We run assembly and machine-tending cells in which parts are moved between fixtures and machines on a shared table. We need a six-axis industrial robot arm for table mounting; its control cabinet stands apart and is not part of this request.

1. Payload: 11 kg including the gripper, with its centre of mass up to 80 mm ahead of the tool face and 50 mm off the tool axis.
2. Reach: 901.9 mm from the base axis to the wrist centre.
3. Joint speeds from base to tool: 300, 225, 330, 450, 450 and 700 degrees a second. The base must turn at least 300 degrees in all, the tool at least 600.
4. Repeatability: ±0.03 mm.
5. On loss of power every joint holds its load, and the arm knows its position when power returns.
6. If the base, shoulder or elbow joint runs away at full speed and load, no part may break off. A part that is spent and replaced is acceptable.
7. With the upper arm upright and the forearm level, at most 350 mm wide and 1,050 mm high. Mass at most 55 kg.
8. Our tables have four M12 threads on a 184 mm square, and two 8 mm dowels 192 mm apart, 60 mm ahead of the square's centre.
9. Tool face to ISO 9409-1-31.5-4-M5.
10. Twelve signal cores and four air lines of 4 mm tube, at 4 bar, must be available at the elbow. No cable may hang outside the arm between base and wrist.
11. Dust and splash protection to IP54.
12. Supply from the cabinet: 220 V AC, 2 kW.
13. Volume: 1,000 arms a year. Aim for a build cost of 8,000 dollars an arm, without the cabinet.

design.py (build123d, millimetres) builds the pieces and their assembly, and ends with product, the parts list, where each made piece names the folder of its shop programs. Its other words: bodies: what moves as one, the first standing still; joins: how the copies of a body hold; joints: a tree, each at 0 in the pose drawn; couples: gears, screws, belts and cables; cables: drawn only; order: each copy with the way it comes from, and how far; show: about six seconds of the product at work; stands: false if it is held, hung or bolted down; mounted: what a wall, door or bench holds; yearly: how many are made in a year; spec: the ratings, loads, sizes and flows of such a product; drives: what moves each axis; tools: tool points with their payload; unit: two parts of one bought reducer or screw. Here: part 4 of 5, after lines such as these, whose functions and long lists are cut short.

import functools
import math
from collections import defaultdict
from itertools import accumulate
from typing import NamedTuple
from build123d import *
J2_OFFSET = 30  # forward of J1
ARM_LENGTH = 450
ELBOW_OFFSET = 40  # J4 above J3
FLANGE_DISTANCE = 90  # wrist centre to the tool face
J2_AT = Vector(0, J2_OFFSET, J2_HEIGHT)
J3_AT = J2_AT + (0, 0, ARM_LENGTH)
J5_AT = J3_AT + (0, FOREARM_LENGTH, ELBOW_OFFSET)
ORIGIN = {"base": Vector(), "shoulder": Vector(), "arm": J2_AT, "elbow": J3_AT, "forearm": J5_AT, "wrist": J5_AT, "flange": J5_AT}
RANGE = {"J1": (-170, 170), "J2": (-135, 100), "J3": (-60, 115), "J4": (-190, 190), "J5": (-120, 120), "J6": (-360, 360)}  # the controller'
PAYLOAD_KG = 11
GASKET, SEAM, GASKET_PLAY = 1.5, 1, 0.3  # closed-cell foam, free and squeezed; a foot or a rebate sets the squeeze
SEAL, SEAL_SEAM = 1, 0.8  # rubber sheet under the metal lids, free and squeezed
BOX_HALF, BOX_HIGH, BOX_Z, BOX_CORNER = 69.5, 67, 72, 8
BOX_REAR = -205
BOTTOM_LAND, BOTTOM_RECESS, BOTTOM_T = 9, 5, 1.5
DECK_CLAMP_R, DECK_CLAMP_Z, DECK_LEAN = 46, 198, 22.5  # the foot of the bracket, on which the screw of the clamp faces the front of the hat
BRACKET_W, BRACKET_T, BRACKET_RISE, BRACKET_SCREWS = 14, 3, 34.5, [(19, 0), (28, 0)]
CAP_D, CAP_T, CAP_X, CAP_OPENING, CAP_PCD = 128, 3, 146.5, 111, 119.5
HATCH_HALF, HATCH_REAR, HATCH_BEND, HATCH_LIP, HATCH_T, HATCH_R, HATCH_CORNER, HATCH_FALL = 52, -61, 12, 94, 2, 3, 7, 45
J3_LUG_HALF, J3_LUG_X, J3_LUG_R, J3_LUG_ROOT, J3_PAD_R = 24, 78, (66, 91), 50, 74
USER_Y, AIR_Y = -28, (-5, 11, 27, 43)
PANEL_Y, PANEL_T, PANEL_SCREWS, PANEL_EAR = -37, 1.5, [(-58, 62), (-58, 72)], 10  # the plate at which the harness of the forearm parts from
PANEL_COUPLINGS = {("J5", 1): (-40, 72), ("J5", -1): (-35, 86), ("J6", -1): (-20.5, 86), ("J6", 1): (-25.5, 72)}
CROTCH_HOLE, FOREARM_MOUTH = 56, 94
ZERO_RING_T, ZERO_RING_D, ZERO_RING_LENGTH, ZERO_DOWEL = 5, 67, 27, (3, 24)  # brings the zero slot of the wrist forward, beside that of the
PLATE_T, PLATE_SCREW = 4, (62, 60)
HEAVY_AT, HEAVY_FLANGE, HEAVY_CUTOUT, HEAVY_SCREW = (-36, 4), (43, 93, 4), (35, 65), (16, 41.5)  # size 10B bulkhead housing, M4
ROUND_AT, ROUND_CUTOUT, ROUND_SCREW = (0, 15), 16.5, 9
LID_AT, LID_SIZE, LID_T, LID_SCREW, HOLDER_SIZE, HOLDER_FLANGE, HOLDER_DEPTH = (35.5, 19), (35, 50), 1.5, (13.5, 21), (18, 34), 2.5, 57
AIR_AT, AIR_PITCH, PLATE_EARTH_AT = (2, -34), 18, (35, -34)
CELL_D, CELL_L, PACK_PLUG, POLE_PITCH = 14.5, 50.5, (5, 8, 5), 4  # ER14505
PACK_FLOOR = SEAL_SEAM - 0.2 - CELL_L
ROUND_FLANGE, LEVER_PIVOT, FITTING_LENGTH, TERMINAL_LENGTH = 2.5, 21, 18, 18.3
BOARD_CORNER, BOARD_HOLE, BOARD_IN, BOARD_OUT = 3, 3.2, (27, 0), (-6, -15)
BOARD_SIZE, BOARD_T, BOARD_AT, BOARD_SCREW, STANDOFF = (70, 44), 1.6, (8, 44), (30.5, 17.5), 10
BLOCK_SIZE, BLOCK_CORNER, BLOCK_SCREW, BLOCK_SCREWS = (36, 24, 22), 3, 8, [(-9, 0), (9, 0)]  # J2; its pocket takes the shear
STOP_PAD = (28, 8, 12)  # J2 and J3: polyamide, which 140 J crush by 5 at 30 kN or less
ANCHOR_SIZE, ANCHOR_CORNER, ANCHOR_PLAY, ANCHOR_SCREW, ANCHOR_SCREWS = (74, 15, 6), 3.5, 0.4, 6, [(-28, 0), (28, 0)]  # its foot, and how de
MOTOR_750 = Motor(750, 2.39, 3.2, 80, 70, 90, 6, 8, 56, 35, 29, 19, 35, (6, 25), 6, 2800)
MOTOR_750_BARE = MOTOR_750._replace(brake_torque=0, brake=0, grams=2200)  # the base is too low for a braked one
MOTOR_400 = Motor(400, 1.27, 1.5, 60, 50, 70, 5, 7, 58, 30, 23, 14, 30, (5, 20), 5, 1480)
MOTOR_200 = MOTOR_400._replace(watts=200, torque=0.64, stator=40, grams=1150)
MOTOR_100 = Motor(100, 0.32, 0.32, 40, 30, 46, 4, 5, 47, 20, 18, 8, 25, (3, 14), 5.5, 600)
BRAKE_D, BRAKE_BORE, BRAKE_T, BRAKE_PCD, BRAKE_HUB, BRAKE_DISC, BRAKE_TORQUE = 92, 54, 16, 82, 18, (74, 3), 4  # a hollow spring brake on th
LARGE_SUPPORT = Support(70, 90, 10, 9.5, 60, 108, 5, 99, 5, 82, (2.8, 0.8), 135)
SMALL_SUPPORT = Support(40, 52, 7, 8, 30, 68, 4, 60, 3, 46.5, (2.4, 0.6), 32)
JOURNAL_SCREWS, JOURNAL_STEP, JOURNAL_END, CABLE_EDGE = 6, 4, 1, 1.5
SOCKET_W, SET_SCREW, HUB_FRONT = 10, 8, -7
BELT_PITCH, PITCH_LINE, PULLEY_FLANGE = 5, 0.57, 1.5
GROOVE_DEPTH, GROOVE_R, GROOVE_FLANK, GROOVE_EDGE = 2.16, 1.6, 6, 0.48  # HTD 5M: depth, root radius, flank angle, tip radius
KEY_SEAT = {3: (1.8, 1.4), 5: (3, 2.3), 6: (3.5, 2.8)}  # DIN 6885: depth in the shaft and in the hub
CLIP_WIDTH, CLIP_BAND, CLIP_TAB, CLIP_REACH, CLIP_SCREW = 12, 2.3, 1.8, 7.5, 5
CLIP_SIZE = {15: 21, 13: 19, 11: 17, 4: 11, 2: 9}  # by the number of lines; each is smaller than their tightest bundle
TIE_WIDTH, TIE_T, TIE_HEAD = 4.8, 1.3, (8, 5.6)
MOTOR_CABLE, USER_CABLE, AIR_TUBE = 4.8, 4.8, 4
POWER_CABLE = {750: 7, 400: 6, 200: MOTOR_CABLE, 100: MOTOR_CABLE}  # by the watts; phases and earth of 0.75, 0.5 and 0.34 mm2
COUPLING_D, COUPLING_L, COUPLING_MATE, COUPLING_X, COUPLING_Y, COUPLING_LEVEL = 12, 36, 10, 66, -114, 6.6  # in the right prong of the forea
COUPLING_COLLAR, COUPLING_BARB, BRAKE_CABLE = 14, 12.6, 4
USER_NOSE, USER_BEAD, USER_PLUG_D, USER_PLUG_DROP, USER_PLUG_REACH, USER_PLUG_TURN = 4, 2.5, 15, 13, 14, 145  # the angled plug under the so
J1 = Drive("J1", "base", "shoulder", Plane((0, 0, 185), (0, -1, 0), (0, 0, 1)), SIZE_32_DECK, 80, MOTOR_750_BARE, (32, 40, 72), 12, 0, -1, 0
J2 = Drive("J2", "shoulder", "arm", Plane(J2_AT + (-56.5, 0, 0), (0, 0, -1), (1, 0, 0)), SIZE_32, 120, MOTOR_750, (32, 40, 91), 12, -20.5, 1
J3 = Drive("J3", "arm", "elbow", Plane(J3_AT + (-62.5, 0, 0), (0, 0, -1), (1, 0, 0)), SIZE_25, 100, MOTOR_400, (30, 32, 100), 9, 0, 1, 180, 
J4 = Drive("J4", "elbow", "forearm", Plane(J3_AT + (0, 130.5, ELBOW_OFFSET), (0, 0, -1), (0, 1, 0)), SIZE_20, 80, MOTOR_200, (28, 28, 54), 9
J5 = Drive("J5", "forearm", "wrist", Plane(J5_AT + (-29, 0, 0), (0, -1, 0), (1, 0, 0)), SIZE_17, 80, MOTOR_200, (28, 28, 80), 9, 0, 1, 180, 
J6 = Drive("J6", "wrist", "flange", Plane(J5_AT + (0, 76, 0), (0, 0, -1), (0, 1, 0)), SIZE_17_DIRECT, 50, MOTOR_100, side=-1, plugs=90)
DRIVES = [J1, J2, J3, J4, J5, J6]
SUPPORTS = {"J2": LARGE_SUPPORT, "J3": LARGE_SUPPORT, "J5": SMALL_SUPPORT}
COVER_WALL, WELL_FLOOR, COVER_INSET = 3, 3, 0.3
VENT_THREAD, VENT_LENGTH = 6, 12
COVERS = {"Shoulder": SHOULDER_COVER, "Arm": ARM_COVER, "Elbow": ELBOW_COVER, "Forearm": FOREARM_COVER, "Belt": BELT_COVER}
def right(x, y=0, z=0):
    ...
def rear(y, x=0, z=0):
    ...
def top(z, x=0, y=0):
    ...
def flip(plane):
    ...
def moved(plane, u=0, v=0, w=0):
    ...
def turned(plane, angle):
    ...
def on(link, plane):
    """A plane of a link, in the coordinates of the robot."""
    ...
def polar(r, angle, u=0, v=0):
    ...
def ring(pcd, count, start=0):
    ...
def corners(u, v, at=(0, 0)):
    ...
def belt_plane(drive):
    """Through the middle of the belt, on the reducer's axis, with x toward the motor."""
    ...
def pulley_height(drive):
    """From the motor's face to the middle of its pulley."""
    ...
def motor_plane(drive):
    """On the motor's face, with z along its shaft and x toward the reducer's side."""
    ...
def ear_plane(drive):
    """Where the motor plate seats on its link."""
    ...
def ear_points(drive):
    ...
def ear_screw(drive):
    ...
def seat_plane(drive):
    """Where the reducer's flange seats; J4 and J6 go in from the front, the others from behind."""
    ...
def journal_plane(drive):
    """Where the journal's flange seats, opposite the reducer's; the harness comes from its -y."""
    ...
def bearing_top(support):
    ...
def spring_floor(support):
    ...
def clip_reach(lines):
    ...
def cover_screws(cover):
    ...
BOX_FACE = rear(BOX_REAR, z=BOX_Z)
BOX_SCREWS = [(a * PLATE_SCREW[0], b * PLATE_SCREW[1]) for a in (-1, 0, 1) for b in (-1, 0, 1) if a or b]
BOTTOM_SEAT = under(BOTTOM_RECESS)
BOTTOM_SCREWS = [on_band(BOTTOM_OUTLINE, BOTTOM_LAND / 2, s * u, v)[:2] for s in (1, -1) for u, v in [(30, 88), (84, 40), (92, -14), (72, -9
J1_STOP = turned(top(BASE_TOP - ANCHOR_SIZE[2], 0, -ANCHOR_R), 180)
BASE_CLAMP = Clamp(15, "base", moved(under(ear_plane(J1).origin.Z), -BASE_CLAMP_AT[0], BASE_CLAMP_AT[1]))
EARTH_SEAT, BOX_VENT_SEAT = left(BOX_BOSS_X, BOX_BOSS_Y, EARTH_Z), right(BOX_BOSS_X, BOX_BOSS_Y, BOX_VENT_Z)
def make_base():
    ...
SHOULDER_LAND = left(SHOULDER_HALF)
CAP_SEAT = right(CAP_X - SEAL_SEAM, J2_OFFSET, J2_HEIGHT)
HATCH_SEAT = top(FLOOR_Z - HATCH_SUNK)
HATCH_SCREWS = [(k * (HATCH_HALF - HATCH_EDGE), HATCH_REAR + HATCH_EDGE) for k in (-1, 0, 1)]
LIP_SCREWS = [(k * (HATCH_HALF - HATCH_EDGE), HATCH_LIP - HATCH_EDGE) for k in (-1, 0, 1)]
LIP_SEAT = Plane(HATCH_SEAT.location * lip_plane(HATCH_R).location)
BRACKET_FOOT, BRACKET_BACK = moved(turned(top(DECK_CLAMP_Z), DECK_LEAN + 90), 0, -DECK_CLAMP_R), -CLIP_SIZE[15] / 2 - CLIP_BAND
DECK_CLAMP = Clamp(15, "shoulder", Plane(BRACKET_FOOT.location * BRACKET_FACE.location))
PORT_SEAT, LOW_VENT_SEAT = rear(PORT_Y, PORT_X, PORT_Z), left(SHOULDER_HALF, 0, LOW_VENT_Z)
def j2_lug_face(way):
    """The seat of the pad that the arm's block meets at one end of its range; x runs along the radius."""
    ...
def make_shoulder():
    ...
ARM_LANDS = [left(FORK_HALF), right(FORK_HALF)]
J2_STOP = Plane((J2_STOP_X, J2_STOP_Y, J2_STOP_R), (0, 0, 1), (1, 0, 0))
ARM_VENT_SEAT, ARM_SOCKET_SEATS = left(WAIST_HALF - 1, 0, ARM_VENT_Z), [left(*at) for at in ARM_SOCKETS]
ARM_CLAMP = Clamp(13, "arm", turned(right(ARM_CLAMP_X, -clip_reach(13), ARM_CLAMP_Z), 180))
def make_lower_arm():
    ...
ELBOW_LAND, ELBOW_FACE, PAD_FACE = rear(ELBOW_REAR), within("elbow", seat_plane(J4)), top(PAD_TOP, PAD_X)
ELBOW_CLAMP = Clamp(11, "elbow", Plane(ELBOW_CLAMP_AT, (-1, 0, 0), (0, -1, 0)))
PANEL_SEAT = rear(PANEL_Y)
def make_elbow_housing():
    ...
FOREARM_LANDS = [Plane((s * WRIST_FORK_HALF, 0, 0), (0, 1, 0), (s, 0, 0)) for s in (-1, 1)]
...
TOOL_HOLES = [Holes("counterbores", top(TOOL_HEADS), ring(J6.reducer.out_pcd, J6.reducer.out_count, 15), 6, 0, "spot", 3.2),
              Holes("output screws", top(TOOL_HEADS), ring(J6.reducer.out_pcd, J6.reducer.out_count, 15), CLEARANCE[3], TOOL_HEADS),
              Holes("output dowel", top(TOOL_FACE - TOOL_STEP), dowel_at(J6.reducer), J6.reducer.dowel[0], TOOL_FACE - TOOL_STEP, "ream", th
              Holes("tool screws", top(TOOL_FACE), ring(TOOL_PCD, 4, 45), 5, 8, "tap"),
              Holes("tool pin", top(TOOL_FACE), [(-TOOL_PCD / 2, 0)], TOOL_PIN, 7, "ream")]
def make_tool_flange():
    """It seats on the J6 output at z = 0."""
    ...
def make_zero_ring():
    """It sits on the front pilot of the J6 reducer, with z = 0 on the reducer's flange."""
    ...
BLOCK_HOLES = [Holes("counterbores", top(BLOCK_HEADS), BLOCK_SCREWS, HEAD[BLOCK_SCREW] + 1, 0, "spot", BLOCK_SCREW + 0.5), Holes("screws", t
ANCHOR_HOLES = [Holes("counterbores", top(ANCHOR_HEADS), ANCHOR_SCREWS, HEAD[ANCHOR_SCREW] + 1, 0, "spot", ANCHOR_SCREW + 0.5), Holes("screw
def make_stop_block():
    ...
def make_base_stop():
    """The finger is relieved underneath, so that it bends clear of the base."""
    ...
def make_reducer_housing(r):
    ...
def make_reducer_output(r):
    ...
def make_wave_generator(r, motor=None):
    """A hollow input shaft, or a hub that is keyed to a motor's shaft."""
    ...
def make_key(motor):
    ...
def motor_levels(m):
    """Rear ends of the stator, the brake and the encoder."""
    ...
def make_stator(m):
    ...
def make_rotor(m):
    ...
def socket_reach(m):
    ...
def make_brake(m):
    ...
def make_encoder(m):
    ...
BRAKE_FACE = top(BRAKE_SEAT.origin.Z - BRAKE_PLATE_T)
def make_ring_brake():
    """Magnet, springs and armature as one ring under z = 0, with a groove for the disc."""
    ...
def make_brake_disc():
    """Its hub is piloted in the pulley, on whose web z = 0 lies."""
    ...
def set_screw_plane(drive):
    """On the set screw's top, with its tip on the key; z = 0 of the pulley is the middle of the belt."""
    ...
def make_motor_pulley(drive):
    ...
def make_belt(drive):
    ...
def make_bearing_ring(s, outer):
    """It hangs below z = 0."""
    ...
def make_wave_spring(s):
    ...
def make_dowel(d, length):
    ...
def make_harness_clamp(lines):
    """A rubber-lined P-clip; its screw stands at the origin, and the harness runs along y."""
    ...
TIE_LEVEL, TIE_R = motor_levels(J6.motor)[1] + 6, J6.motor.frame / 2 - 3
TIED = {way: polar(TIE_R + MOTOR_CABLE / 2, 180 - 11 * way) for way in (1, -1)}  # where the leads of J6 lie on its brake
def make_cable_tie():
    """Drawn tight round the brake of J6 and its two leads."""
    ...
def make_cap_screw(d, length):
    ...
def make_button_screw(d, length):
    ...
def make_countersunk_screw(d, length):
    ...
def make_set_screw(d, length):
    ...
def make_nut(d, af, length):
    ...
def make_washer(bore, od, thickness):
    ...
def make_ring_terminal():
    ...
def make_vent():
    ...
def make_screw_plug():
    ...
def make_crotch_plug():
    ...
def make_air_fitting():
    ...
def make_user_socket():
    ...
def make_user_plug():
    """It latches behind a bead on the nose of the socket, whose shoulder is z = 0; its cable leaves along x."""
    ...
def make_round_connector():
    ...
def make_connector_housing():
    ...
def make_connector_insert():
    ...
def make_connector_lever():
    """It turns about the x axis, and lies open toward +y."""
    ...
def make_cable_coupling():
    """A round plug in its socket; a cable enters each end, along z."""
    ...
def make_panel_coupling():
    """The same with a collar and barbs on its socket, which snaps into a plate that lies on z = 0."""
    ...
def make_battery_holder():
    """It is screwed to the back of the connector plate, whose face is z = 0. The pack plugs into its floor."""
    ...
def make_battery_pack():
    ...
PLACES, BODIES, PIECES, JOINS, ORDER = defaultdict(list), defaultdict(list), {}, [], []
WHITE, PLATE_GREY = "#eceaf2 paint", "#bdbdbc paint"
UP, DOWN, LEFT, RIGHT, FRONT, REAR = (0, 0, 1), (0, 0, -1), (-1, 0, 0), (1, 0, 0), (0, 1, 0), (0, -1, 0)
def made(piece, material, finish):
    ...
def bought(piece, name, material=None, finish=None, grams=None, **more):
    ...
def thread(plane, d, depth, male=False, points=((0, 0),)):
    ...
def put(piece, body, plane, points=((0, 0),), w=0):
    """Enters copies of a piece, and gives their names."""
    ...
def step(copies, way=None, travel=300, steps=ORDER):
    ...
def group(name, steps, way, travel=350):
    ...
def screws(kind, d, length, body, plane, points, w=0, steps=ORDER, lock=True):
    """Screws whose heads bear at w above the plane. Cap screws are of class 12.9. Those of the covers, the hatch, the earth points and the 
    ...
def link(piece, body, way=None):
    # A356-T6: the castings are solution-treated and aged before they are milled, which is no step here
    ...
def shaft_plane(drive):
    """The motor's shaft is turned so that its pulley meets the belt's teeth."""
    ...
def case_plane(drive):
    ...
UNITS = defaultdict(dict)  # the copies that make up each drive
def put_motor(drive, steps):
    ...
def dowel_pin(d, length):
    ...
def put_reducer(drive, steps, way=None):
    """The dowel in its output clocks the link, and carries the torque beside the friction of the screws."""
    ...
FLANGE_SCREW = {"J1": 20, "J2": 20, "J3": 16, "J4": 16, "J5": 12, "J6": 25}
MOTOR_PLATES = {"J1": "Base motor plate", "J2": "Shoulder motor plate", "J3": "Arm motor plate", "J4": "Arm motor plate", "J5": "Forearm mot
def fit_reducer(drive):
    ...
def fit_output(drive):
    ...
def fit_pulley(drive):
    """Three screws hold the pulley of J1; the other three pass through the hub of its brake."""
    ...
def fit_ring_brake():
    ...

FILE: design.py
def fit_motor(drive):
    """Motor, plate and pulley are joined on the bench. Where the pulley faces a wall, the belt goes in with them, onto the open end of the reducer's pulley."""
    m, plane, shaft, steps, teeth = drive.motor, motor_plane(drive), shaft_plane(drive), [], drive.teeth[0]
    put_motor(drive, steps)
    step(put(made(MOTOR_PLATES[drive.name], "mild steel S235", "zinc steel"), drive.link, plane), plane.z_dir, 60, steps)
    screws("Cap", m.screw, m.flange + m.plate, drive.link, flip(plane), motor_screws(m), m.flange, steps)
    piece = bought(f"Motor pulley {teeth}T bore {m.shaft}", f"timing pulley HTD 5M, {teeth} teeth, for a belt {drive.belt} wide, flanged, bore {m.shaft} with keyway", "aluminium", "anodised aluminium",
                   threads=thread(right(tip_r(teeth) - GROOVE_DEPTH), 4, tip_r(teeth) - GROOVE_DEPTH - m.shaft / 2 - KEY_SEAT[m.key[0]][1]))
    UNITS[drive.name]["pinion"] = step(put(piece, f"{drive.name} rotor", shaft, w=pulley_height(drive)), plane.z_dir, 60, steps)
    screws("Set", 4, SET_SCREW, f"{drive.name} rotor", Plane(shaft.offset(pulley_height(drive)).location * set_screw_plane(drive).location), [(0, 0)], steps=steps)
    if drive.side < 0:
        fit_belt(drive, steps)
    group(f"{drive.name} motor", steps, ear_plane(drive).z_dir)
    screws("Cap", ear_screw(drive), 4 * ear_screw(drive) - 4, drive.link, ear_plane(drive), ear_points(drive), m.plate)


def fit_belt(drive, steps=ORDER):
    count = drive.teeth[2]
    piece = bought(f"{drive.name} belt", f"timing belt HTD 5M, 5 mm pitch, {drive.belt} wide, endless, {count * BELT_PITCH} long, {count} teeth", "rubber", "black rubber", flexible=True)
    UNITS[drive.name]["belt"], = put(piece, drive.link, belt_plane(drive))
    steps.append({"put": [UNITS[drive.name]["belt"]], "in_place": "wound"})  # laid round the flanged pulley by hand


def fit_clamp(clamp, aside=None):
    """It is closed round the harness, which has been laid this far; aside leads from its place out through the opening."""
    size, plane = CLIP_SIZE[clamp.lines], on(clamp.link, clamp.plane)
    clip = put(bought(f"Harness clamp {size}", f"cushioned steel harness clamp for a bundle of {size} mm, M{CLIP_SCREW}", "zinc steel", "black rubber", round(size * 0.4 + 2)), clamp.link, plane)
    if aside:
        ORDER.append({"put": clip, "path": aside})
    else:
        step(clip, plane.z_dir)
    screws("Button", CLIP_SCREW, 8, clamp.link, plane, [(0, 0)], CLIP_TAB)


def fit_journal(drive):
    """A wave spring behind the outer ring preloads the bearing, and keeps it against the journal's shoulder."""
    s, plane, steps = SUPPORTS[drive.name], journal_plane(drive), []
    size = "Large" if s is LARGE_SUPPORT else "Small"
    name = f"sealed thin ball bearing {61800 + s.d // 5}-2RS, {s.d} x {s.od} x {s.width}"
    pin = step(put(made(f"{size} journal", "steel C45", "blackened steel"), drive.link, plane), steps=steps)
    inner, outer = (put(bought(f"{size} bearing {side} ring", name, "bearing steel 100Cr6", "steel", s.grams // 2), body, plane, w=bearing_top(s))[0] for side, body in (("inner", drive.link), ("outer", drive.moves)))
    step([inner, outer], LEFT, 40, steps)
    JOINS.append([inner, pin, "press"])
    spring = bought(f"Wave spring {s.od}", f"wave spring for a bearing bore of {s.od}, split, {s.spring[1]} thick, working height {s.spring[0]}", "spring steel", "blackened steel", flexible=True)
    step(put(spring, drive.moves, plane, w=spring_floor(s)), RIGHT)
    group(f"{drive.name} journal", steps, RIGHT)
    screws("Cap", s.screw, s.screw + 7, drive.link, plane, ring(s.pcd, JOURNAL_SCREWS), s.flange)


def fit_forked_joint(drive, piece, way):
    """The link goes between the cheeks, the reducer comes from the left, and the journal from the right."""
    casting = link(piece, drive.moves, way)
    fit_reducer(drive)
    fit_output(drive)
    fit_journal(drive)
    fit_pulley(drive)
    fit_belt(drive)
    return casting


def fit_sleeve(drive, piece, material, finish):
    step(put(made(piece, material, finish), drive.moves, drive.plane), drive.plane.z_dir, 130)


def stick_pads(body, host, seats):
    for seat in seats:
        JOINS.append([step(put(made("Stop pad", "PA6", "white plastic"), body, seat), seat.z_dir, 15), host, "glue"])


def fit_stop(piece, body, plane, d, length, holes):
    step(put(made(piece, "mild steel S235", WHITE), body, plane), plane.z_dir, 100)
    screws("Cap", d, length, body, plane, holes.at, holes.plane.origin.Z)


def lay_gasket(piece, body, plane, points=((0, 0),)):
    step(put(made(piece, "rubber NBR", "#b9b8c0 rubber"), body, plane, points), plane.z_dir)


def screw_in(piece, body, plane, points=((0, 0),)):
    return step(put(piece, body, plane, points), plane.z_dir, 40)


def fit_cover(piece, name, body, plane):
    cover, seat = COVERS[name], plane.offset(SEAM)
    step(put(made(f"{name} gasket", "foam", "#b9b8c0 rubber"), body, plane), plane.z_dir, 60)
    step(put(made(piece, "PC-ABS", "#eceaf2 plastic"), body, seat), plane.z_dir, 60)
    screws("Cap", cover.screw, 2 * cover.screw + 2, body, seat, [p[:2] for p in cover_screws(cover)], WELL_FLOOR, lock=False)
    if piece in ("Shoulder cover", "Vented arm cover"):
        screw_in(VENT, body, moved(seat, *cover.vent, cover.depth))


VENT = bought("Vent", "breather vent M6 with membrane", "stainless steel 304", "stainless steel", 4, threads=thread(Plane.XY, VENT_THREAD, VENT_LENGTH, True))
AIR_FITTING = bought("Air fitting", "bulkhead push-in union for 4 mm tube, M10 x 1", "brass", "nickel", 9, threads=thread(Plane.XY, 10, FITTING_LENGTH - 4, True))

# Base and J1. The finished main harness goes in from the connector box, small plugs first, and is laid link by link
link("Base", "base")
fit_stop("Base stop", "base", J1_STOP, ANCHOR_SCREW, 20, ANCHOR_HOLES[1])
fit_reducer(J1)
fit_pulley(J1)
fit_motor(J1)
fit_ring_brake()

# Shoulder and J2. The harness comes up through the sleeve. The hatch closes last, and opens again with the arm in place
fit_sleeve(J1, "Base sleeve", "acetal (POM)", "white plastic")
SHOULDER = link("Shoulder", "shoulder", UP)
fit_output(J1)
stick_pads("shoulder", SHOULDER, [moved(j2_lug_face(way), 0, STOP_PAD[1] / 2) for way in (1, -1)])
ORDER.append({"put": put(made("Clamp bracket", "mild steel S235", "zinc steel"), "shoulder", BRACKET_FOOT), "path": [[-20, 0, 2], [0, 0, 300]]})
screws("Button", 4, 12, "shoulder", BRACKET_FOOT, BRACKET_SCREWS, BRACKET_T)
fit_motor(J2)
fit_clamp(BASE_CLAMP)
LOWER_ARM = fit_forked_joint(J2, "Lower arm", UP)
fit_clamp(DECK_CLAMP, aside=[[-20, 8, 2], [0, 200, 200]])
fit_clamp(JOURNAL_CLAMP)
HATCH_GROUP = []
HATCH = step(put(made("Floor hatch", "aluminium 5052-H32", WHITE), "shoulder", HATCH_SEAT), steps=HATCH_GROUP)
JOINS.append([step(put(made("Hatch gasket", "foam", "#b9b8c0 rubber"), "shoulder", HATCH_SEAT, w=-SEAM), DOWN, 30, HATCH_GROUP), HATCH, "glue"])
ORDER += [{"group": "hatch", "steps": HATCH_GROUP}, {"put": ["@hatch"], "path": [[0, 0, 3], [0, 250, 0]]}]
for seat, points in ((HATCH_SEAT, HATCH_SCREWS), (LIP_SEAT, LIP_SCREWS)):
    screws("Button", 3, 8, "shoulder", seat, points, HATCH_T, lock=False)
fit_stop("Stop block", "arm", on("arm", J2_STOP), BLOCK_SCREW, 30, BLOCK_HOLES[1])

# Elbow, J3 and J4
stick_pads("arm", LOWER_ARM, [Plane(J3_AT + (J3_LUG_X + STOP_PAD[1] / 2 - 0.5, way * J3_LUG_HALF, -J3_PAD_R), UP, (0, way, 0)) for way in (1, -1)])
fit_motor(J3)
fit_clamp(ARM_CLAMP)
fit_forked_joint(J3, "Elbow housing", UP)
fit_reducer(J4)
fit_pulley(J4)
fit_motor(J4)
fit_clamp(ELBOW_CLAMP)

# The main harness ends in four sockets behind the elbow cover. The lines of J5 and J6 plug into them, after they have passed the sleeve one by one
COUPLINGS, COUPLING_GROUP = on("elbow", PANEL_SEAT), []
COUPLING_PLATE = step(put(made("Coupling plate", "galvanised steel DX51D", "zinc steel"), "elbow", COUPLINGS), steps=COUPLING_GROUP)
bought("Panel coupling", f"snap-in circular socket with its plug, {COUPLING_D} across, 6 contacts, 250 V 7 A, set to one of four keys", "PA6", "black plastic", 9)
for at in PANEL_COUPLINGS.values():
    JOINS.append([step(put("Panel coupling", "elbow", COUPLINGS, [at]), FRONT, 30, COUPLING_GROUP), COUPLING_PLATE, "snap"])
ORDER += [{"group": "couplings", "steps": COUPLING_GROUP}, {"put": ["@couplings"], "path": [[0, -4, 0], [6, 0, -8], [0, -100, 0]]}]
screws("Button", 4, 8, "elbow", COUPLINGS, PANEL_SCREWS, PANEL_T)

# Forearm, J5 and J6
fit_sleeve(J4, "Elbow sleeve", "aluminium 6061-T6", "anodised aluminium")
FOREARM = link("Forearm", "forearm", FRONT)
fit_output(J4)

JOINS.append([step(put(bought("Forearm plug", f"closing plug {CROTCH_HOLE} mm, flat head, with a barb, polyethylene", "LDPE", "white plastic", 5), "forearm", on("forearm", CROTCH_FACE)), FRONT), FOREARM, "snap"])
fit_motor(J5)
fit_clamp(FOREARM_CLAMP)
WRIST_BODY = fit_forked_joint(J5, "Wrist body", FRONT)
ZERO_RING = seat_plane(J6).offset(J6.reducer.flange)
JOINS.append([step(put(dowel_pin(*ZERO_DOWEL), "wrist", ZERO_RING, [J6_DOWEL], ZERO_RING_T - ZERO_DOWEL[1] / 2), FRONT, 30), WRIST_BODY, "press"])
# The leads of J6 are plugged in and tied on the bench. They go ahead of the unit, through the wrist's nose and out through the journal
J6_UNIT = []
put_motor(J6, J6_UNIT)
step(put(made("Motor adapter", "aluminium 6061-T6", "aluminium"), "wrist", seat_plane(J6)), FRONT, 60, J6_UNIT)  # bare, since it earths the wrist and the reducer
screws("Cap", J6.motor.screw, 10, "wrist", flip(motor_plane(J6)), motor_screws(J6.motor), J6.motor.flange, J6_UNIT)
put_reducer(J6, J6_UNIT, FRONT)
screws("Cap", 3, 10, "J6 rotor", J6.plane, [(0, 0)], HUB_FRONT, J6_UNIT)
TIE = put(bought("Cable tie", f"cable tie {TIE_WIDTH} x 200, heat-stabilised", "PA6", "black plastic", 1, flexible=True), "wrist", case_plane(J6), w=TIE_LEVEL)
J6_UNIT.append({"put": TIE, "in_place": "tied"})
JOINS.append([*TIE, UNITS["J6"]["brake"], "tie"])
group("J6 unit", J6_UNIT, FRONT)
step(put(made("Zero ring", "aluminium 6061-T6", "anodised aluminium"), "wrist", ZERO_RING), FRONT, 60)
screws("Cap", 3, FLANGE_SCREW["J6"], "wrist", ZERO_RING, J6_SCREWS, ZERO_RING_T)
step(put(made("Tool flange", "steel C45", "nickel"), "flange", J6.plane), FRONT, 60)
screws("Cap", 3, 10, "flange", J6.plane, TOOL_HOLES[1].at, TOOL_HEADS)

# The leads of J6 meet the harness at two couplings, which lie between two clamps
for piece, way, key in (("Power coupling", 1, "A"), ("Encoder coupling", -1, "B")):
    bought(piece, f"in-line circular plug and socket, {COUPLING_D} across, 6 contacts, 250 V 7 A, key {key}", "PA6", "black plastic", 8)
    step(put(piece, "forearm", on("forearm", rear(COUPLING_Y, COUPLING_X, way * COUPLING_LEVEL))), RIGHT, 60)
fit_clamp(PRONG_CLAMP)

# Bottom plate with the battery board
BOTTOM, BOARD, BOTTOM_GROUP = top(BOTTOM_RECESS - SEAL_SEAM - BOTTOM_T), top(BOTTOM_RECESS - SEAL_SEAM + STANDOFF), []
lay_gasket("Bottom gasket", "base", BOTTOM_SEAT)
step(put(made("Bottom plate", "galvanised steel DX51D", "zinc steel"), "base", BOTTOM), steps=BOTTOM_GROUP)
step(put(bought("Standoff", f"brass spacer M3, {STANDOFF} long, hexagonal, tapped through", "brass", "brass", threads=thread(top(STANDOFF), 3, STANDOFF)), "base", BOTTOM, STANDOFFS, BOTTOM_T), UP, 30, BOTTOM_GROUP)
screws("Button", 3, 6, "base", flip(BOTTOM), [(u, -v) for u, v in STANDOFFS], steps=BOTTOM_GROUP)
step(put(made("Battery board", "FR4", "green"), "base", BOARD, [BOARD_AT]), UP, 30, BOTTOM_GROUP)
screws("Button", 3, 6, "base", BOARD, STANDOFFS, BOARD_T, BOTTOM_GROUP)
group("bottom", BOTTOM_GROUP, DOWN, 80)
screws("Button", 4, 8, "base", BOTTOM_SEAT, BOTTOM_SCREWS, SEAL_SEAM + BOTTOM_T)

# Connector plate
PANEL, PLATE_GROUP = BOX_FACE.offset(PLATE_T), []
HEAVY = "heavy-duty connector size 10B, 75 contacts and earth, 250 V 10 A, bulkhead housing with two levers"
step(put(made("Plate gasket", "foam", "#b9b8c0 rubber"), "base", BOX_FACE.offset(-SEAM)), REAR, 60)
step(put(made("Connector plate", "mild steel S235", PLATE_GREY), "base", BOX_FACE), steps=PLATE_GROUP)
step(put(bought("Connector housing", HEAVY, "aluminium", "#a9aaa9 paint", 90), "base", PANEL, [HEAVY_AT]) + put(bought("Connector insert", HEAVY, "PC", "#8e8e8e plastic", 70), "base", PANEL, [HEAVY_AT])
     + sum((put(bought("Connector lever", HEAVY, "PC", "#a4a4a4 plastic", 8), "base", turned(moved(PANEL, *HEAVY_AT), angle), [(0, LEVER_PIVOT)], 10) for angle in (0, 180)), []), REAR, 60, PLATE_GROUP)
step(put(bought("Round connector", "circular connector, square flange 25, 12 contacts, 60 V 2 A", "brass", "#969696 paint", 25), "base", PANEL, [ROUND_AT]), REAR, 60, PLATE_GROUP)
screws("Button", 4, 8, "base", PANEL, HEAVY_SCREWS, HEAVY_FLANGE[2], PLATE_GROUP)
screws("Button", 3, 6, "base", PANEL, ROUND_SCREWS, ROUND_FLANGE, PLATE_GROUP)
step(put(AIR_FITTING, "base", PANEL, AIR_PORTS), REAR, 40, PLATE_GROUP)
step(put(bought("Fitting nut", "lock nut M10 x 1 of a bulkhead union, 14 across flats", "brass", "nickel", 2, threads=thread(top(3), 10, 3)), "base", BOX_FACE, AIR_PORTS, -3), FRONT, 40, PLATE_GROUP)
step(put(bought("Washer M4", "ISO7089 M4"), "base", PANEL, [PLATE_EARTH_AT]), REAR, 40, PLATE_GROUP)
screws("Button", 4, 10, "base", PANEL, [PLATE_EARTH_AT], 0.8, PLATE_GROUP, lock=False)
EARTH_LUG = turned(flip(moved(BOX_FACE, *PLATE_EARTH_AT)), -90)
step(put(bought("Earth terminal", "earth cable lug M4 for 2.5 mm2", "copper, tinned", "tin", 1), "base", EARTH_LUG), FRONT, 40, PLATE_GROUP)
step(put(bought("Nut M4", "ISO4032 M4"), "base", EARTH_LUG, w=0.8), FRONT, 40, PLATE_GROUP)
step(put(bought("Battery holder", "panel holder for a battery pack of 2 AA cells, with a keyed socket and leads", "PP", "black plastic", 11), "base", PANEL, [LID_AT]), FRONT, 80, PLATE_GROUP)
screws("Button", 3, 6, "base", flip(BOX_FACE), [(u, -v) for u, v in HOLDER_SCREWS], HOLDER_FLANGE, PLATE_GROUP)
group("connector plate", PLATE_GROUP, REAR, 80)
screws("Button", 4, 10, "base", PANEL, BOX_SCREWS)
step(put(bought("Battery pack", "lithium battery pack 3.6 V 5.2 Ah, 2 x ER14505, with fuse, keyed plug and pull tab", "stainless steel 304", "#5a3d9a plastic", 38), "base", PANEL, [LID_AT], PACK_FLOOR), REAR, 80)
lay_gasket("Lid gasket", "base", PANEL, [LID_AT])
step(put(made("Battery lid", "mild steel S235", PLATE_GREY), "base", PANEL, [LID_AT], SEAL_SEAM), REAR, 40)
screws("Button", 3, 6, "base", PANEL, LID_SCREWS, SEAL_SEAM + LID_T, lock=False)

# Fittings and covers
PAD = on("elbow", PAD_FACE)
USER_SOCKET = screw_in(bought("User socket", "circular feed-through socket M16 x 1.5, mated from both sides, 12 contacts, 60 V 2 A", "brass", "nickel", 18, threads=thread(Plane.XY, 16, FITTING_LENGTH - USER_NOSE, True)), "elbow", PAD, [(0, USER_Y)])
USER_PLUG = turned(moved(PAD, 0, USER_Y, USER_NOSE - FITTING_LENGTH), USER_PLUG_TURN)
ORDER.append({"put": put(bought("User plug", "angled push-pull plug, 12 contacts, 60 V 2 A", "PA6", "black plastic", 6), "elbow", USER_PLUG), "path": [[0, 0, -8], [0, -100, 0]]})
JOINS.append([*ORDER[-1]["put"], USER_SOCKET, "snap"])
screw_in(AIR_FITTING, "elbow", PAD, [(0, y) for y in AIR_Y])
screw_in(bought("Screw plug", "screw plug DIN 908 M10 x 1", "steel", WHITE, 6, threads=thread(Plane.XY, 10, 8, True)), "shoulder", PORT_SEAT)
for body, seat in (("base", BOX_VENT_SEAT), ("shoulder", LOW_VENT_SEAT), ("arm", on("arm", ARM_VENT_SEAT))):
    screw_in(VENT, body, seat)
step(put(bought("Washer M5", "ISO7089 M5"), "base", EARTH_SEAT), LEFT, 40)
screws("Button", 5, 10, "base", EARTH_SEAT, [(0, 0)], 1, lock=False)
lay_gasket("Cap gasket", "shoulder", CAP_SEAT)
step(put(made("Cheek cap", "aluminium 5052-H32", WHITE), "shoulder", CAP_SEAT, w=SEAL_SEAM), RIGHT, 40)
screws("Countersunk", 3, 10, "shoulder", CAP_SEAT, CAP_SINKS.at, SEAL_SEAM + CAP_T)
fit_cover("Shoulder cover", "Shoulder", "shoulder", SHOULDER_LAND)
fit_cover("Vented arm cover", "Arm", "arm", on("arm", ARM_LANDS[0]))
fit_cover("Arm cover", "Arm", "arm", on("arm", ARM_LANDS[1]))
fit_cover("Elbow cover", "Elbow", "elbow", on("elbow", ELBOW_LAND))
for piece, land in zip(("Belt cover", "Forearm cover"), FOREARM_LANDS):
    fit_cover(piece, "Forearm", "forearm", on("forearm", land))


# ================================================================ harness
# The lines are torsion cables for 450 degrees in 0.5 m. They are clamped on both sides of each joint while it stands in the middle of its range, and twist by 405 degrees a metre at most
TRUNK_BEND, ARM_BEND, ELBOW_BEND, FOREARM_BEND, WRIST_BEND, LINE_BEND = 31, 27, 23, 19, 18, 3.35  # radii; the last is in diameters of a single line


def stations(corners, radius, across=UP):
    """Cross sections along a line of (body, place) whose corners are rounded; each keeps its turn about the line."""
    points = [Vector(p) for _, p in corners]
    ways = [(b - a).normalized() for a, b in zip(points, points[1:])]
    across = (Vector(across) - ways[0] * ways[0].dot(Vector(across))).normalized()
    out = [(corners[0][0], Plane(points[0], across, ways[0]))]
    for (body, _), point, before, after in zip(corners[1:], points[1:], ways, ways[1:]):
        angle = before.get_angle(after)
        if angle < 0.01:
            out.append((body, Plane(point, across, before)))
            continue
        start, pivot = point - before * radius * math.tan(math.radians(angle / 2)), Axis((0, 0, 0), before.cross(after))
        inward, count = pivot.direction.cross(before) * radius, math.ceil(angle / 50)
        for turn_ in (angle * k / count for k in range(count + 1)):
            out.append((body, Plane(start + inward - inward.rotate(pivot, turn_), across.rotate(pivot, turn_), before.rotate(pivot, turn_))))
        across = across.rotate(pivot, angle)
    return out + [(corners[-1][0], Plane(points[-1], across, ways[-1]))]


def strand(sections, slot):
    """One line of a bundle."""
    return [(body, moved(plane, *slot)) for body, plane in sections]


def lead(body, start, ahead, via, before, end, radius):
    """A free length that leaves one cross section and meets another."""
    points = [start.origin, start.offset(ahead).origin, *via, end.offset(-before).origin, end.origin]
    return stations([(body, p) for p in points], radius, start.x_dir)


def cable(d, finish, *lengths):
    through = []
    for body, plane in sum(lengths, []):
        if not through or (plane.origin - Vector(through[-1][1])).length > 1.5:
            through.append([body, [round(c, 2) for c in plane.origin], [round(c, 4) for c in plane.z_dir]])
    return {"d": d, "finish": finish, "through": through}


def plug(drive, way, side):
    """Where a cable meets a motor's socket: from the side or from behind."""
    m = drive.motor
    _, brake, end = motor_levels(m)
    reach, across = -socket_reach(m), way * (SOCKET_W / 2 + 1)
    at, heading = {"side": ((reach, across, (brake + end) / 2 + 2), (1, 0, 0)), "behind": ((reach + 3.5, across, end + 2), UP)}[side]
    return Plane(case_plane(drive).location * Plane(at, z_dir=heading).location)


def held(clamp):
    """The middle of the bundle in a clamp, in the coordinates of its link."""
    return clamp.plane.from_local_coords((-clip_reach(clamp.lines), 0, CLIP_SIZE[clamp.lines] / 2 + CLIP_BAND))


def route(body, *points):
    return [(body, ORIGIN[body] + p) for p in points]


def carry_on(sections, corners, radius):
    """The next stretch of a bundle, with the turn in which the last one ended."""
    return stations(corners, radius, sections[-1][1].x_dir)


def slots(lines, tubes=()):
    """The cables lie in a ring against the clamp, and the air tubes inside them."""
    size, run = CLIP_SIZE[len(lines) + len(tubes)], list(accumulate(LINES[line] for line in lines))
    cables = {line: polar((size - LINES[line]) / 2 - 0.05, 360 * (end - LINES[line] / 2) / run[-1]) for line, end in zip(lines, run)}
    return cables | dict(zip(tubes, corners(AIR_TUBE / 2, AIR_TUBE / 2)))


# A motor's lines are its name and 1 for power and brake, or -1 for the encoder
LINES = {(d.name, way): POWER_CABLE[d.motor.watts] if way > 0 else MOTOR_CABLE for d in DRIVES for way in (1, -1)} | {("user", 0): USER_CABLE}
RING = [("user", 0), ("J6", 1), ("J6", -1), ("J5", -1), ("J5", 1), ("J3", -1), ("J3", 1), ("J4", 1), ("J4", -1), ("J2", -1), ("J2", 1)]
BASE_SLOTS, ARM_SLOTS, ELBOW_SLOTS = (slots([line for line in RING if line[0] not in gone], AIR_Y) for gone in ((), ("J2",), ("J2", "J3")))
FOREARM_SLOTS = slots([("J6", -1), ("J5", -1), ("J5", 1), ("J6", 1)])
AT_BASE, AT_DECK, AT_JOURNAL, AT_ARM, AT_ELBOW, AT_FOREARM, AT_PRONG = map(held, (BASE_CLAMP, DECK_CLAMP, JOURNAL_CLAMP, ARM_CLAMP, ELBOW_CLAMP, FOREARM_CLAMP, PRONG_CLAMP))
PAST = CLIP_WIDTH / 2 + 1
LOOP_R, LOOP_Z, ARM_RUN, PRONG_RUN, ELBOW_LOOP, WRIST_LOOP = 66, 46, 20, 112, (38, -73, 78), [(-54.5, 0), (-37, 31), (27, 29), (26, -26), (-46, -37), (-46, 4), (-4, 0)]

# J1 twists a loop round the base, J2 the length of the arm, J3 the length from the arm across the elbow, J4 a loop behind its bore, and J5 a turn round its journal
IN_BASE = stations(route("base", (-51, -132, 76), (-51, -76, 76), AT_BASE - (0, 19, 0), (AT_BASE.X, LOOP_R, AT_BASE.Z), (LOOP_R, LOOP_R, LOOP_Z), (LOOP_R, 0, LOOP_Z), (0, 0, LOOP_Z))
                   + route("shoulder", (0, 0, AT_DECK.Z), AT_DECK + polar(PAST, DECK_LEAN)), TRUNK_BEND)
IN_CHEEK = carry_on(IN_BASE, route("shoulder", IN_BASE[-1][1].origin, (J2_OFFSET / math.tan(math.radians(DECK_LEAN)), J2_OFFSET, AT_DECK.Z), (AT_JOURNAL.X, J2_OFFSET, AT_DECK.Z), AT_JOURNAL - (0, 0, 80)), TRUNK_BEND)
IN_ARM = carry_on(IN_CHEEK, route("shoulder", AT_JOURNAL - (0, 0, PAST), J2_AT + (AT_JOURNAL.X, 0, 0)) + route("arm", (ARM_RUN, 0, 0), (ARM_RUN, 0, 180), AT_ARM - (0, 0, 20), AT_ARM + (0, 0, PAST)), ARM_BEND)
IN_PRONG = carry_on(IN_ARM, route("arm", AT_ARM + (0, 0, PAST), AT_ARM + (0, 0, 20), (PRONG_RUN, 0, 315), (PRONG_RUN, 0, 340)), ARM_BEND)
IN_ELBOW = carry_on(IN_PRONG, route("arm", (PRONG_RUN, 0, 400), (PRONG_RUN, 0, ARM_LENGTH)) + route("elbow", (50, 0, 0), AT_ELBOW - (0, 0, 24), AT_ELBOW + (0, 0, PAST)), ELBOW_BEND)
IN_FOREARM = stations(route("elbow", (17, *ELBOW_LOOP[1:]), ELBOW_LOOP, (*ELBOW_LOOP[:2], ELBOW_OFFSET), (0, ELBOW_LOOP[1], ELBOW_OFFSET), (0, 75, ELBOW_OFFSET))
                      + route("forearm", (0, -255, 0), (0, -215, 0), AT_FOREARM - (0, 16, 0), AT_FOREARM + (0, CLIP_WIDTH / 2, 0)), FOREARM_BEND, FRONT)
IN_WRIST = stations(route("forearm", AT_PRONG - (0, PAST, 0), *[(AT_PRONG.X, y, z) for y, z in WRIST_LOOP])
                    + route("wrist", (38, -4, 0)), WRIST_BEND)
INSIDE = flip(PANEL.offset(-FITTING_LENGTH))


def inlet(u, v):
    return moved(INSIDE, u, -v)


def trunk(line, radius, port=None):
    """A line from the connector plate to the last clamp that it shares with the air tubes."""
    run = strand(IN_BASE, BASE_SLOTS[line])
    if line in ARM_SLOTS:
        run += strand(IN_CHEEK, BASE_SLOTS[line]) + strand(IN_ARM, ARM_SLOTS[line])
    if line in ELBOW_SLOTS:
        run += strand(IN_PRONG, ARM_SLOTS[line]) + strand(IN_ELBOW, ELBOW_SLOTS[line])
    first = run[0][1]
    return lead("base", inlet(*port or (first.origin.X + 13, first.origin.Z - BOX_Z)), 16, [], 16, first, radius) + run


def coupling_end(way, side):
    return Plane(J5_AT + (COUPLING_X, COUPLING_Y + side * COUPLING_MATE / 2, way * COUPLING_LEVEL), UP, FRONT)


def panel_end(line, side):
    """Where a line leaves its coupling in the elbow: to the front (-1) or to the rear (1)."""
    return moved(COUPLINGS, *PANEL_COUPLINGS[line], side * COUPLING_MATE / 2)


def wrist_lead(way, radius):
    """From its coupling, round the journal and through it, and along the brake to the socket."""
    start, end = coupling_end(way, 1), flip(moved(case_plane(J6), *TIED[way], motor_levels(J6.motor)[1]))
    run = strand(IN_WRIST, (way * (CLIP_SIZE[2] - MOTOR_CABLE) / 2, 0))
    last = run[-1][1].origin
    return [("forearm", start), ("forearm", start.offset((COUPLING_L - COUPLING_MATE) / 2))] + run + stations([("wrist", p) for p in (last, (end.origin.X, last.Y, last.Z), end.origin)], radius)


def motor_cables():
    for way, finish in ((1, "orange rubber"), (-1, "green rubber")):
        for drive in DRIVES:
            line = drive.name, way
            radius = LINE_BEND * LINES[line]
            if drive is J1:
                yield cable(LINES[line], finish, lead("base", inlet(HEAVY_AT[0] + 3 - 4 * way, HEAVY_AT[1] - 20), 15, [], 15, plug(J1, way, "side"), radius))
                continue
            run = trunk(line, radius)
            last = run[-1][1]
            if drive is J2:
                end = plug(J2, way, "behind")
                run += lead("shoulder", last, 62, [], 92, end, radius)  # long enough to draw the motor out at the side, and unplug it there
            elif drive is J3:
                run += lead("arm", last, 30, [], 20, plug(J3, way, "behind"), radius)
            elif drive is J4:
                end = plug(J4, way, "side")
                run += lead("elbow", last, radius, [(end.origin.X + 20 - 2.5 * way, end.origin.Y, last.origin.Z + radius)], 20 - 2.5 * way, end, radius)
            else:
                bore = strand(IN_FOREARM, FOREARM_SLOTS[line])
                inner, outer = panel_end(line, -1), panel_end(line, 1)
                yield cable(LINES[line], finish, run, lead("elbow", last, inner.origin.Z - last.origin.Z, [], 15, inner, radius))
                run = lead("elbow", outer, outer.origin.Y - bore[0][1].origin.Y, [], 8, bore[0][1], radius) + bore
                if drive is J5:
                    end = plug(J5, way, "behind")
                    run += lead("forearm", bore[-1][1], 6, [], 17, end, radius)
                else:
                    run += lead("forearm", bore[-1][1], 5, [], 17.6, coupling_end(way, -1), radius)
                    yield cable(MOTOR_CABLE, finish, wrist_lead(way, radius))
            yield cable(LINES[line], finish, run)


def tool_lines():
    """The user's signals and four air tubes, from the connector plate to the pad on the elbow."""
    lines = [(("user", 0), USER_CABLE, "black rubber", ROUND_AT, USER_Y), *[(y, AIR_TUBE, "blue plastic", port, y) for port, y in zip(AIR_PORTS, AIR_Y)]]
    for line, d, finish, port, y in lines:
        radius = LINE_BEND * d
        run = trunk(line, radius, port)
        last = run[-1][1]
        if y == USER_Y:
            end = Plane(USER_PLUG.from_local_coords((USER_PLUG_REACH, 0, -USER_PLUG_DROP)), z_dir=-USER_PLUG.x_dir)
            yield cable(d, finish, run, lead("elbow", last, end.origin.Z - last.origin.Z, [], 8, end, radius))
        else:
            yield cable(d, finish, run, lead("elbow", last, radius, [], radius, moved(PAD, 0, y, -FITTING_LENGTH), radius))


def small_leads():
    """The J1 brake, battery to board, board to the encoder cores in the heavy-duty connector, and the earth bond."""
    yield cable(BRAKE_CABLE, "orange rubber", lead("base", inlet(HEAVY_AT[0] - 11, HEAVY_AT[1] - 19), 20, [(-50, -135, 48), (-50, -50, 48)], 36, moved(BRAKE_FACE, *polar(BRAKE_PCD / 2, 185), -BRAKE_T), 14))
    for way, finish in ((1, "red plastic"), (-1, "black plastic")):
        cell = flip(moved(PANEL, LID_AT[0], LID_AT[1] + way * POLE_PITCH / 2, PACK_FLOOR - PACK_PLUG[2]))
        yield cable(1.4, finish, lead("base", cell, 11, [(52 + way, -125, 70), (52 + way, -30, 31)], 15, board_plug(BOARD_IN, 1.25 * way), 7))
    yield cable(4, "grey rubber", lead("base", inlet(HEAVY_AT[0] - 8, HEAVY_AT[1] - 25), 20, [(-52, -140, 36), (-52, -25, 30)], 20, board_plug(BOARD_OUT, 0), 14))
    yield cable(3, "yellow plastic", lead("base", inlet(HEAVY_AT[0] + 6, HEAVY_AT[1] + 25), 11, [(12, BOX_REAR + 29, 101), (12, BOX_REAR + 29, 67), (35, BOX_REAR + 25, 67)], 10.5, Plane(EARTH_LUG.from_local_coords((TERMINAL_LENGTH, 0, 2.45)), z_dir=-EARTH_LUG.x_dir), 10))


def board_plug(at, along):
    return flip(moved(BOARD, BOARD_AT[0] + at[0] + along, BOARD_AT[1] + at[1], BOARD_T))


def copies(piece, shape):
    return [place.location * shape for place in PLACES[piece]]


if __name__ == "__main__":
    assembly = Compound(children=[
        *copies("Base", make_base()),  # Base
        *copies("Large pulley", make_large_pulley()),  # Large pulley
        *copies("Base motor plate", make_base_motor_plate()),  # Base motor plate
        *copies("Brake plate", make_brake_plate()),  # Brake plate
        *copies("Base stop", make_base_stop()),  # Base stop
        *copies("Stop block", make_stop_block()),  # Stop block
        *copies("Stop pad", make_stop_pad()),  # Stop pad
        *copies("Base sleeve", make_base_sleeve()),  # Base sleeve
        *copies("Shoulder", make_shoulder()),  # Shoulder
        *copies("Floor hatch", make_floor_hatch()),  # Floor hatch
        *copies("Hatch gasket", make_hatch_gasket()),  # Hatch gasket
        *copies("Clamp bracket", make_clamp_bracket()),  # Clamp bracket
        *copies("Shoulder motor plate", make_shoulder_motor_plate()),  # Shoulder motor plate
        *copies("Lower arm", make_lower_arm()),  # Lower arm
        *copies("Large journal", make_large_journal()),  # Large journal
        *copies("Arm motor plate", make_arm_motor_plate()),  # Arm motor plate
        *copies("Elbow housing", make_elbow_housing()),  # Elbow housing
        *copies("Middle pulley", make_middle_pulley()),  # Middle pulley
        *copies("Small pulley", make_small_pulley()),  # Small pulley
        *copies("Elbow sleeve", make_elbow_sleeve()),  # Elbow sleeve
        *copies("Coupling plate", make_coupling_plate()),  # Coupling plate
        *copies("Forearm", make_forearm()),  # Forearm
        *copies("Forearm motor plate", make_forearm_motor_plate()),  # Forearm motor plate
        *copies("Wrist body", make_wrist_body()),  # Wrist body
        *copies("Small journal", make_small_journal()),  # Small journal
        *copies("Wrist pulley", make_wrist_pulley()),  # Wrist pulley
        *copies("Motor adapter", make_motor_adapter()),  # Motor adapter
        *copies("Zero ring", make_zero_ring()),  # Zero ring
        *copies("Tool flange", make_tool_flange()),  # Tool flange
        *copies("Bottom plate", make_bottom_plate()),  # Bottom plate
        *copies("Bottom gasket", make_bottom_gasket()),  # Bottom gasket
        *copies("Battery board", make_battery_board()),  # Battery board
        *copies("Plate gasket", make_plate_gasket()),  # Plate gasket
        *copies("Connector plate", make_connector_plate()),  # Connector plate
        *copies("Battery lid", make_battery_lid()),  # Battery lid
        *copies("Lid gasket", make_lid_gasket()),  # Lid gasket
        *copies("Cheek cap", make_cheek_cap()),  # Cheek cap
        *copies("Cap gasket", make_cap_gasket()),  # Cap gasket
        *copies("Shoulder gasket", make_shoulder_gasket()),  # Shoulder gasket
        *copies("Shoulder cover", make_shoulder_cover()),  # Shoulder cover
        *copies("Arm gasket", make_arm_gasket()),  # Arm gasket
        *copies("Vented arm cover", make_vented_arm_cover()),  # Vented arm cover
        *copies("Arm cover", make_arm_cover()),  # Arm cover
        *copies("Elbow gasket", make_elbow_gasket()),  # Elbow gasket
        *copies("Elbow cover", make_elbow_cover()),  # Elbow cover
        *copies("Forearm gasket", make_forearm_gasket()),  # Forearm gasket
        *copies("Forearm cover", make_forearm_cover()),  # Forearm cover

        *copies("Belt cover", make_belt_cover()),  # Belt cover
        *copies("J1 reducer housing", make_reducer_housing(J1.reducer)),  # J1 reducer housing
        *copies("J1 reducer output", make_reducer_output(J1.reducer)),  # J1 reducer output
        *copies("J1 wave generator", make_wave_generator(J1.reducer)),  # J1 wave generator
        *copies("Base motor 750 W stator", make_stator(MOTOR_750_BARE)),  # Base motor 750 W stator
        *copies("Base motor 750 W rotor", make_rotor(MOTOR_750_BARE)),  # Base motor 750 W rotor
        *copies("Base motor 750 W encoder", make_encoder(MOTOR_750_BARE)),  # Base motor 750 W encoder
        *copies("J1 brake", make_ring_brake()),  # J1 brake
        *copies("J1 brake disc", make_brake_disc()),  # J1 brake disc
        *copies("Motor 750 W stator", make_stator(MOTOR_750)),  # Motor 750 W stator
        *copies("Motor 750 W rotor", make_rotor(MOTOR_750)),  # Motor 750 W rotor
        *copies("Motor 750 W brake", make_brake(MOTOR_750)),  # Motor 750 W brake
        *copies("Motor 750 W encoder", make_encoder(MOTOR_750)),  # Motor 750 W encoder
        *copies("Key 6x25", make_key(MOTOR_750)),  # Key 6x25
        *copies("Motor pulley 32T bore 19", make_motor_pulley(J2)),  # Motor pulley 32T bore 19
        *copies("J1 belt", make_belt(J1)),  # J1 belt
        *copies("Harness clamp 21", make_harness_clamp(lines=15)),  # Harness clamp 21
        *copies("Harness clamp 19", make_harness_clamp(lines=13)),  # Harness clamp 19
        *copies("Harness clamp 17", make_harness_clamp(lines=11)),  # Harness clamp 17
        *copies("Harness clamp 11", make_harness_clamp(lines=4)),  # Harness clamp 11
        *copies("Harness clamp 9", make_harness_clamp(lines=2)),  # Harness clamp 9
        *copies("J2 reducer housing", make_reducer_housing(J2.reducer)),  # J2 reducer housing
        *copies("J2 reducer output", make_reducer_output(J2.reducer)),  # J2 reducer output
        *copies("J2 wave generator", make_wave_generator(J2.reducer)),  # J2 wave generator
        *copies("Large bearing inner ring", make_bearing_ring(LARGE_SUPPORT, outer=False)),  # Large bearing inner ring
        *copies("Large bearing outer ring", make_bearing_ring(LARGE_SUPPORT, outer=True)),  # Large bearing outer ring
        *copies("Wave spring 90", make_wave_spring(LARGE_SUPPORT)),  # Wave spring 90
        *copies("J2 belt", make_belt(J2)),  # J2 belt
        *copies("Motor 400 W stator", make_stator(MOTOR_400)),  # Motor 400 W stator
        *copies("Motor 400 W rotor", make_rotor(MOTOR_400)),  # Motor 400 W rotor
        *copies("Motor 400 W brake", make_brake(MOTOR_400)),  # Motor 400 W brake
        *copies("Motor 400 W encoder", make_encoder(MOTOR_400)),  # Motor 400 W encoder
        *copies("Key 5x20", make_key(MOTOR_400)),  # Key 5x20
        *copies("Motor pulley 30T bore 14", make_motor_pulley(J3)),  # Motor pulley 30T bore 14
        *copies("J3 reducer housing", make_reducer_housing(J3.reducer)),  # J3 reducer housing
        *copies("J3 reducer output", make_reducer_output(J3.reducer)),  # J3 reducer output
        *copies("J3 wave generator", make_wave_generator(J3.reducer)),  # J3 wave generator
        *copies("J3 belt", make_belt(J3)),  # J3 belt
        *copies("J4 reducer housing", make_reducer_housing(J4.reducer)),  # J4 reducer housing
        *copies("J4 reducer output", make_reducer_output(J4.reducer)),  # J4 reducer output
        *copies("J4 wave generator", make_wave_generator(J4.reducer)),  # J4 wave generator
        *copies("Motor 200 W stator", make_stator(MOTOR_200)),  # Motor 200 W stator
        *copies("Motor 200 W rotor", make_rotor(MOTOR_200)),  # Motor 200 W rotor
        *copies("Motor 200 W brake", make_brake(MOTOR_200)),  # Motor 200 W brake
        *copies("Motor 200 W encoder", make_encoder(MOTOR_200)),  # Motor 200 W encoder
        *copies("Motor pulley 28T bore 14", make_motor_pulley(J4)),  # Motor pulley 28T bore 14
        *copies("J4 belt", make_belt(J4)),  # J4 belt
        *copies("Forearm plug", make_crotch_plug()),  # Forearm plug
        *copies("J5 reducer housing", make_reducer_housing(J5.reducer)),  # J5 reducer housing
        *copies("J5 reducer output", make_reducer_output(J5.reducer)),  # J5 reducer output
        *copies("J5 wave generator", make_wave_generator(J5.reducer)),  # J5 wave generator
        *copies("Small bearing inner ring", make_bearing_ring(SMALL_SUPPORT, outer=False)),  # Small bearing inner ring
        *copies("Small bearing outer ring", make_bearing_ring(SMALL_SUPPORT, outer=True)),  # Small bearing outer ring
        *copies("Wave spring 52", make_wave_spring(SMALL_SUPPORT)),  # Wave spring 52
        *copies("Cable tie", make_cable_tie()),  # Cable tie
        *copies("J5 belt", make_belt(J5)),  # J5 belt
        *copies("Motor 100 W stator", make_stator(MOTOR_100)),  # Motor 100 W stator
        *copies("Motor 100 W rotor", make_rotor(MOTOR_100)),  # Motor 100 W rotor
        *copies("Motor 100 W brake", make_brake(MOTOR_100)),  # Motor 100 W brake
        *copies("Motor 100 W encoder", make_encoder(MOTOR_100)),  # Motor 100 W encoder
        *copies("Key 3x14", make_key(MOTOR_100)),  # Key 3x14
        *copies("J6 reducer housing", make_reducer_housing(J6.reducer)),  # J6 reducer housing
        *copies("J6 reducer output", make_reducer_output(J6.reducer)),  # J6 reducer output
        *copies("J6 wave generator", make_wave_generator(J6.reducer, J6.motor)),  # J6 wave generator
        *copies("Power coupling", make_cable_coupling()),  # Power coupling
        *copies("Encoder coupling", make_cable_coupling()),  # Encoder coupling
        *copies("Panel coupling", make_panel_coupling()),  # Panel coupling
        *copies("Standoff", make_nut(3, 5.5, STANDOFF)),  # Standoff
        *copies("Connector housing", make_connector_housing()),  # Connector housing
        *copies("Connector insert", make_connector_insert()),  # Connector insert
        *copies("Connector lever", make_connector_lever()),  # Connector lever
        *copies("Round connector", make_round_connector()),  # Round connector
        *copies("Air fitting", make_air_fitting()),  # Air fitting
        *copies("Fitting nut", make_nut(10, 14, 3)),  # Fitting nut
        *copies("Washer M4", make_washer(4.3, 9, 0.8)),  # Washer M4
        *copies("Earth terminal", make_ring_terminal()),  # Earth terminal
        *copies("Nut M4", make_nut(4, 7, 3.2)),  # Nut M4
        *copies("Battery holder", make_battery_holder()),  # Battery holder
        *copies("Battery pack", make_battery_pack()),  # Battery pack
        *copies("User socket", make_user_socket()),  # User socket
        *copies("User plug", make_user_plug()),  # User plug
        *copies("Screw plug", make_screw_plug()),  # Screw plug
        *copies("Vent", make_vent()),  # Vent
        *copies("Washer M5", make_washer(5.3, 10, 1)),  # Washer M5
        *copies("Dowel 3x10", make_dowel(3, 10)),  # Dowel 3x10
        *copies("Dowel 3x24", make_dowel(3, 24)),  # Dowel 3x24
        *copies("Dowel 4x12", make_dowel(4, 12)),  # Dowel 4x12
        *copies("Dowel 5x16", make_dowel(5, 16)),  # Dowel 5x16
        *copies("Dowel 6x16", make_dowel(6, 16)),  # Dowel 6x16
        *copies("Button screw M3x6 with thread lock", make_button_screw(3, 6)),  # Button screw M3x6 with thread lock
        *copies("Button screw M3x6", make_button_screw(3, 6)),  # Button screw M3x6
        *copies("Button screw M3x8", make_button_screw(3, 8)),  # Button screw M3x8
        *copies("Button screw M4x8 with thread lock", make_button_screw(4, 8)),  # Button screw M4x8 with thread lock
        *copies("Button screw M4x10", make_button_screw(4, 10)),  # Button screw M4x10
        *copies("Button screw M4x10 with thread lock", make_button_screw(4, 10)),  # Button screw M4x10 with thread lock
        *copies("Button screw M4x12 with thread lock", make_button_screw(4, 12)),  # Button screw M4x12 with thread lock
        *copies("Button screw M5x8 with thread lock", make_button_screw(5, 8)),  # Button screw M5x8 with thread lock
        *copies("Button screw M5x10", make_button_screw(5, 10)),  # Button screw M5x10
        *copies("Cap screw M3x8 with thread lock", make_cap_screw(3, 8)),  # Cap screw M3x8 with thread lock
        *copies("Cap screw M3x8", make_cap_screw(3, 8)),  # Cap screw M3x8
        *copies("Cap screw M3x10 with thread lock", make_cap_screw(3, 10)),  # Cap screw M3x10 with thread lock
        *copies("Cap screw M3x12 with thread lock", make_cap_screw(3, 12)),  # Cap screw M3x12 with thread lock
        *copies("Cap screw M3x16 with thread lock", make_cap_screw(3, 16)),  # Cap screw M3x16 with thread lock
        *copies("Cap screw M3x25 with thread lock", make_cap_screw(3, 25)),  # Cap screw M3x25 with thread lock
        *copies("Cap screw M4x10 with thread lock", make_cap_screw(4, 10)),  # Cap screw M4x10 with thread lock
        *copies("Cap screw M4x10", make_cap_screw(4, 10)),  # Cap screw M4x10
        *copies("Cap screw M4x12 with thread lock", make_cap_screw(4, 12)),  # Cap screw M4x12 with thread lock
        *copies("Cap screw M4x16 with thread lock", make_cap_screw(4, 16)),  # Cap screw M4x16 with thread lock
        *copies("Cap screw M4x20 with thread lock", make_cap_screw(4, 20)),  # Cap screw M4x20 with thread lock
        *copies("Cap screw M4x30 with thread lock", make_cap_screw(4, 30)),  # Cap screw M4x30 with thread lock
        *copies("Cap screw M5x12 with thread lock", make_cap_screw(5, 12)),  # Cap screw M5x12 with thread lock
        *copies("Cap screw M5x16 with thread lock", make_cap_screw(5, 16)),  # Cap screw M5x16 with thread lock
        *copies("Cap screw M5x20 with thread lock", make_cap_screw(5, 20)),  # Cap screw M5x20 with thread lock
        *copies("Cap screw M6x14 with thread lock", make_cap_screw(6, 14)),  # Cap screw M6x14 with thread lock
        *copies("Cap screw M6x20 with thread lock", make_cap_screw(6, 20)),  # Cap screw M6x20 with thread lock
        *copies("Cap screw M8x30 with thread lock", make_cap_screw(8, 30)),  # Cap screw M8x30 with thread lock
        *copies("Countersunk screw M3x10 with thread lock", make_countersunk_screw(3, 10)),  # Countersunk screw M3x10 with thread lock
        *copies("Set screw M4x8 with thread lock", make_set_screw(4, 8)),  # Set screw M4x8 with thread lock
    ])

BELTED = DRIVES[:5]
# Rated and peak N m, degrees a second. A rated torque is at most the motor's through its gearing at 70 %, and at most the reducer's limit for average torque
RATINGS = {"J1": (165, 300, 300), "J2": (250, 333, 225), "J3": (94, 157, 330), "J4": (34, 74, 450), "J5": (22, 43, 450), "J6": (11, 30, 700)}


def hinge(name, drive, body, plane, **more):
    return {"name": name, "type": "hinge", "on": drive.link, "moves": body, "at": list(plane.origin), "axis": list(drive.plane.z_dir), **more}


product = {
    "name": "Six-axis industrial robot arm, 11 kg, 901.9 mm reach",
    "yearly": 1000,
    "pieces": PIECES,
    "bodies": dict(BODIES),
    "joins": JOINS,
    "joints": [hinge(d.name, d, d.moves, d.plane, range=list(RANGE[d.name])) for d in DRIVES]
    + [hinge(f"{d.name} input", d, f"{d.name} input", d.plane) for d in BELTED]
    + [hinge(f"{d.name} rotor", d, f"{d.name} rotor", motor_plane(d)) for d in DRIVES],
    "couples": [{"follows": f"{d.name} input" if d.teeth else "J6 rotor", "drive": d.name, "ratio": -d.ratio, "between": [UNITS[d.name]["input"], UNITS[d.name]["output"]], "unit": True} for d in DRIVES]
    + [{"follows": f"{d.name} rotor", "drive": f"{d.name} input", "between": [UNITS[d.name]["pinion"], UNITS[d.name]["wheel"]], "belt": UNITS[d.name]["belt"]} for d in BELTED],
    "drives": [{"joint": name, "by": [UNITS[name]["stator"], UNITS[name]["rotor"]], "rated": rated, "peak": peak, "speed": speed, "brake": True} for name, (rated, peak, speed) in RATINGS.items()],
    "tools": [{"on": "Tool flange-1", "at": list(J5_AT + (0, FLANGE_DISTANCE, 0)), "payload_kg": PAYLOAD_KG}],
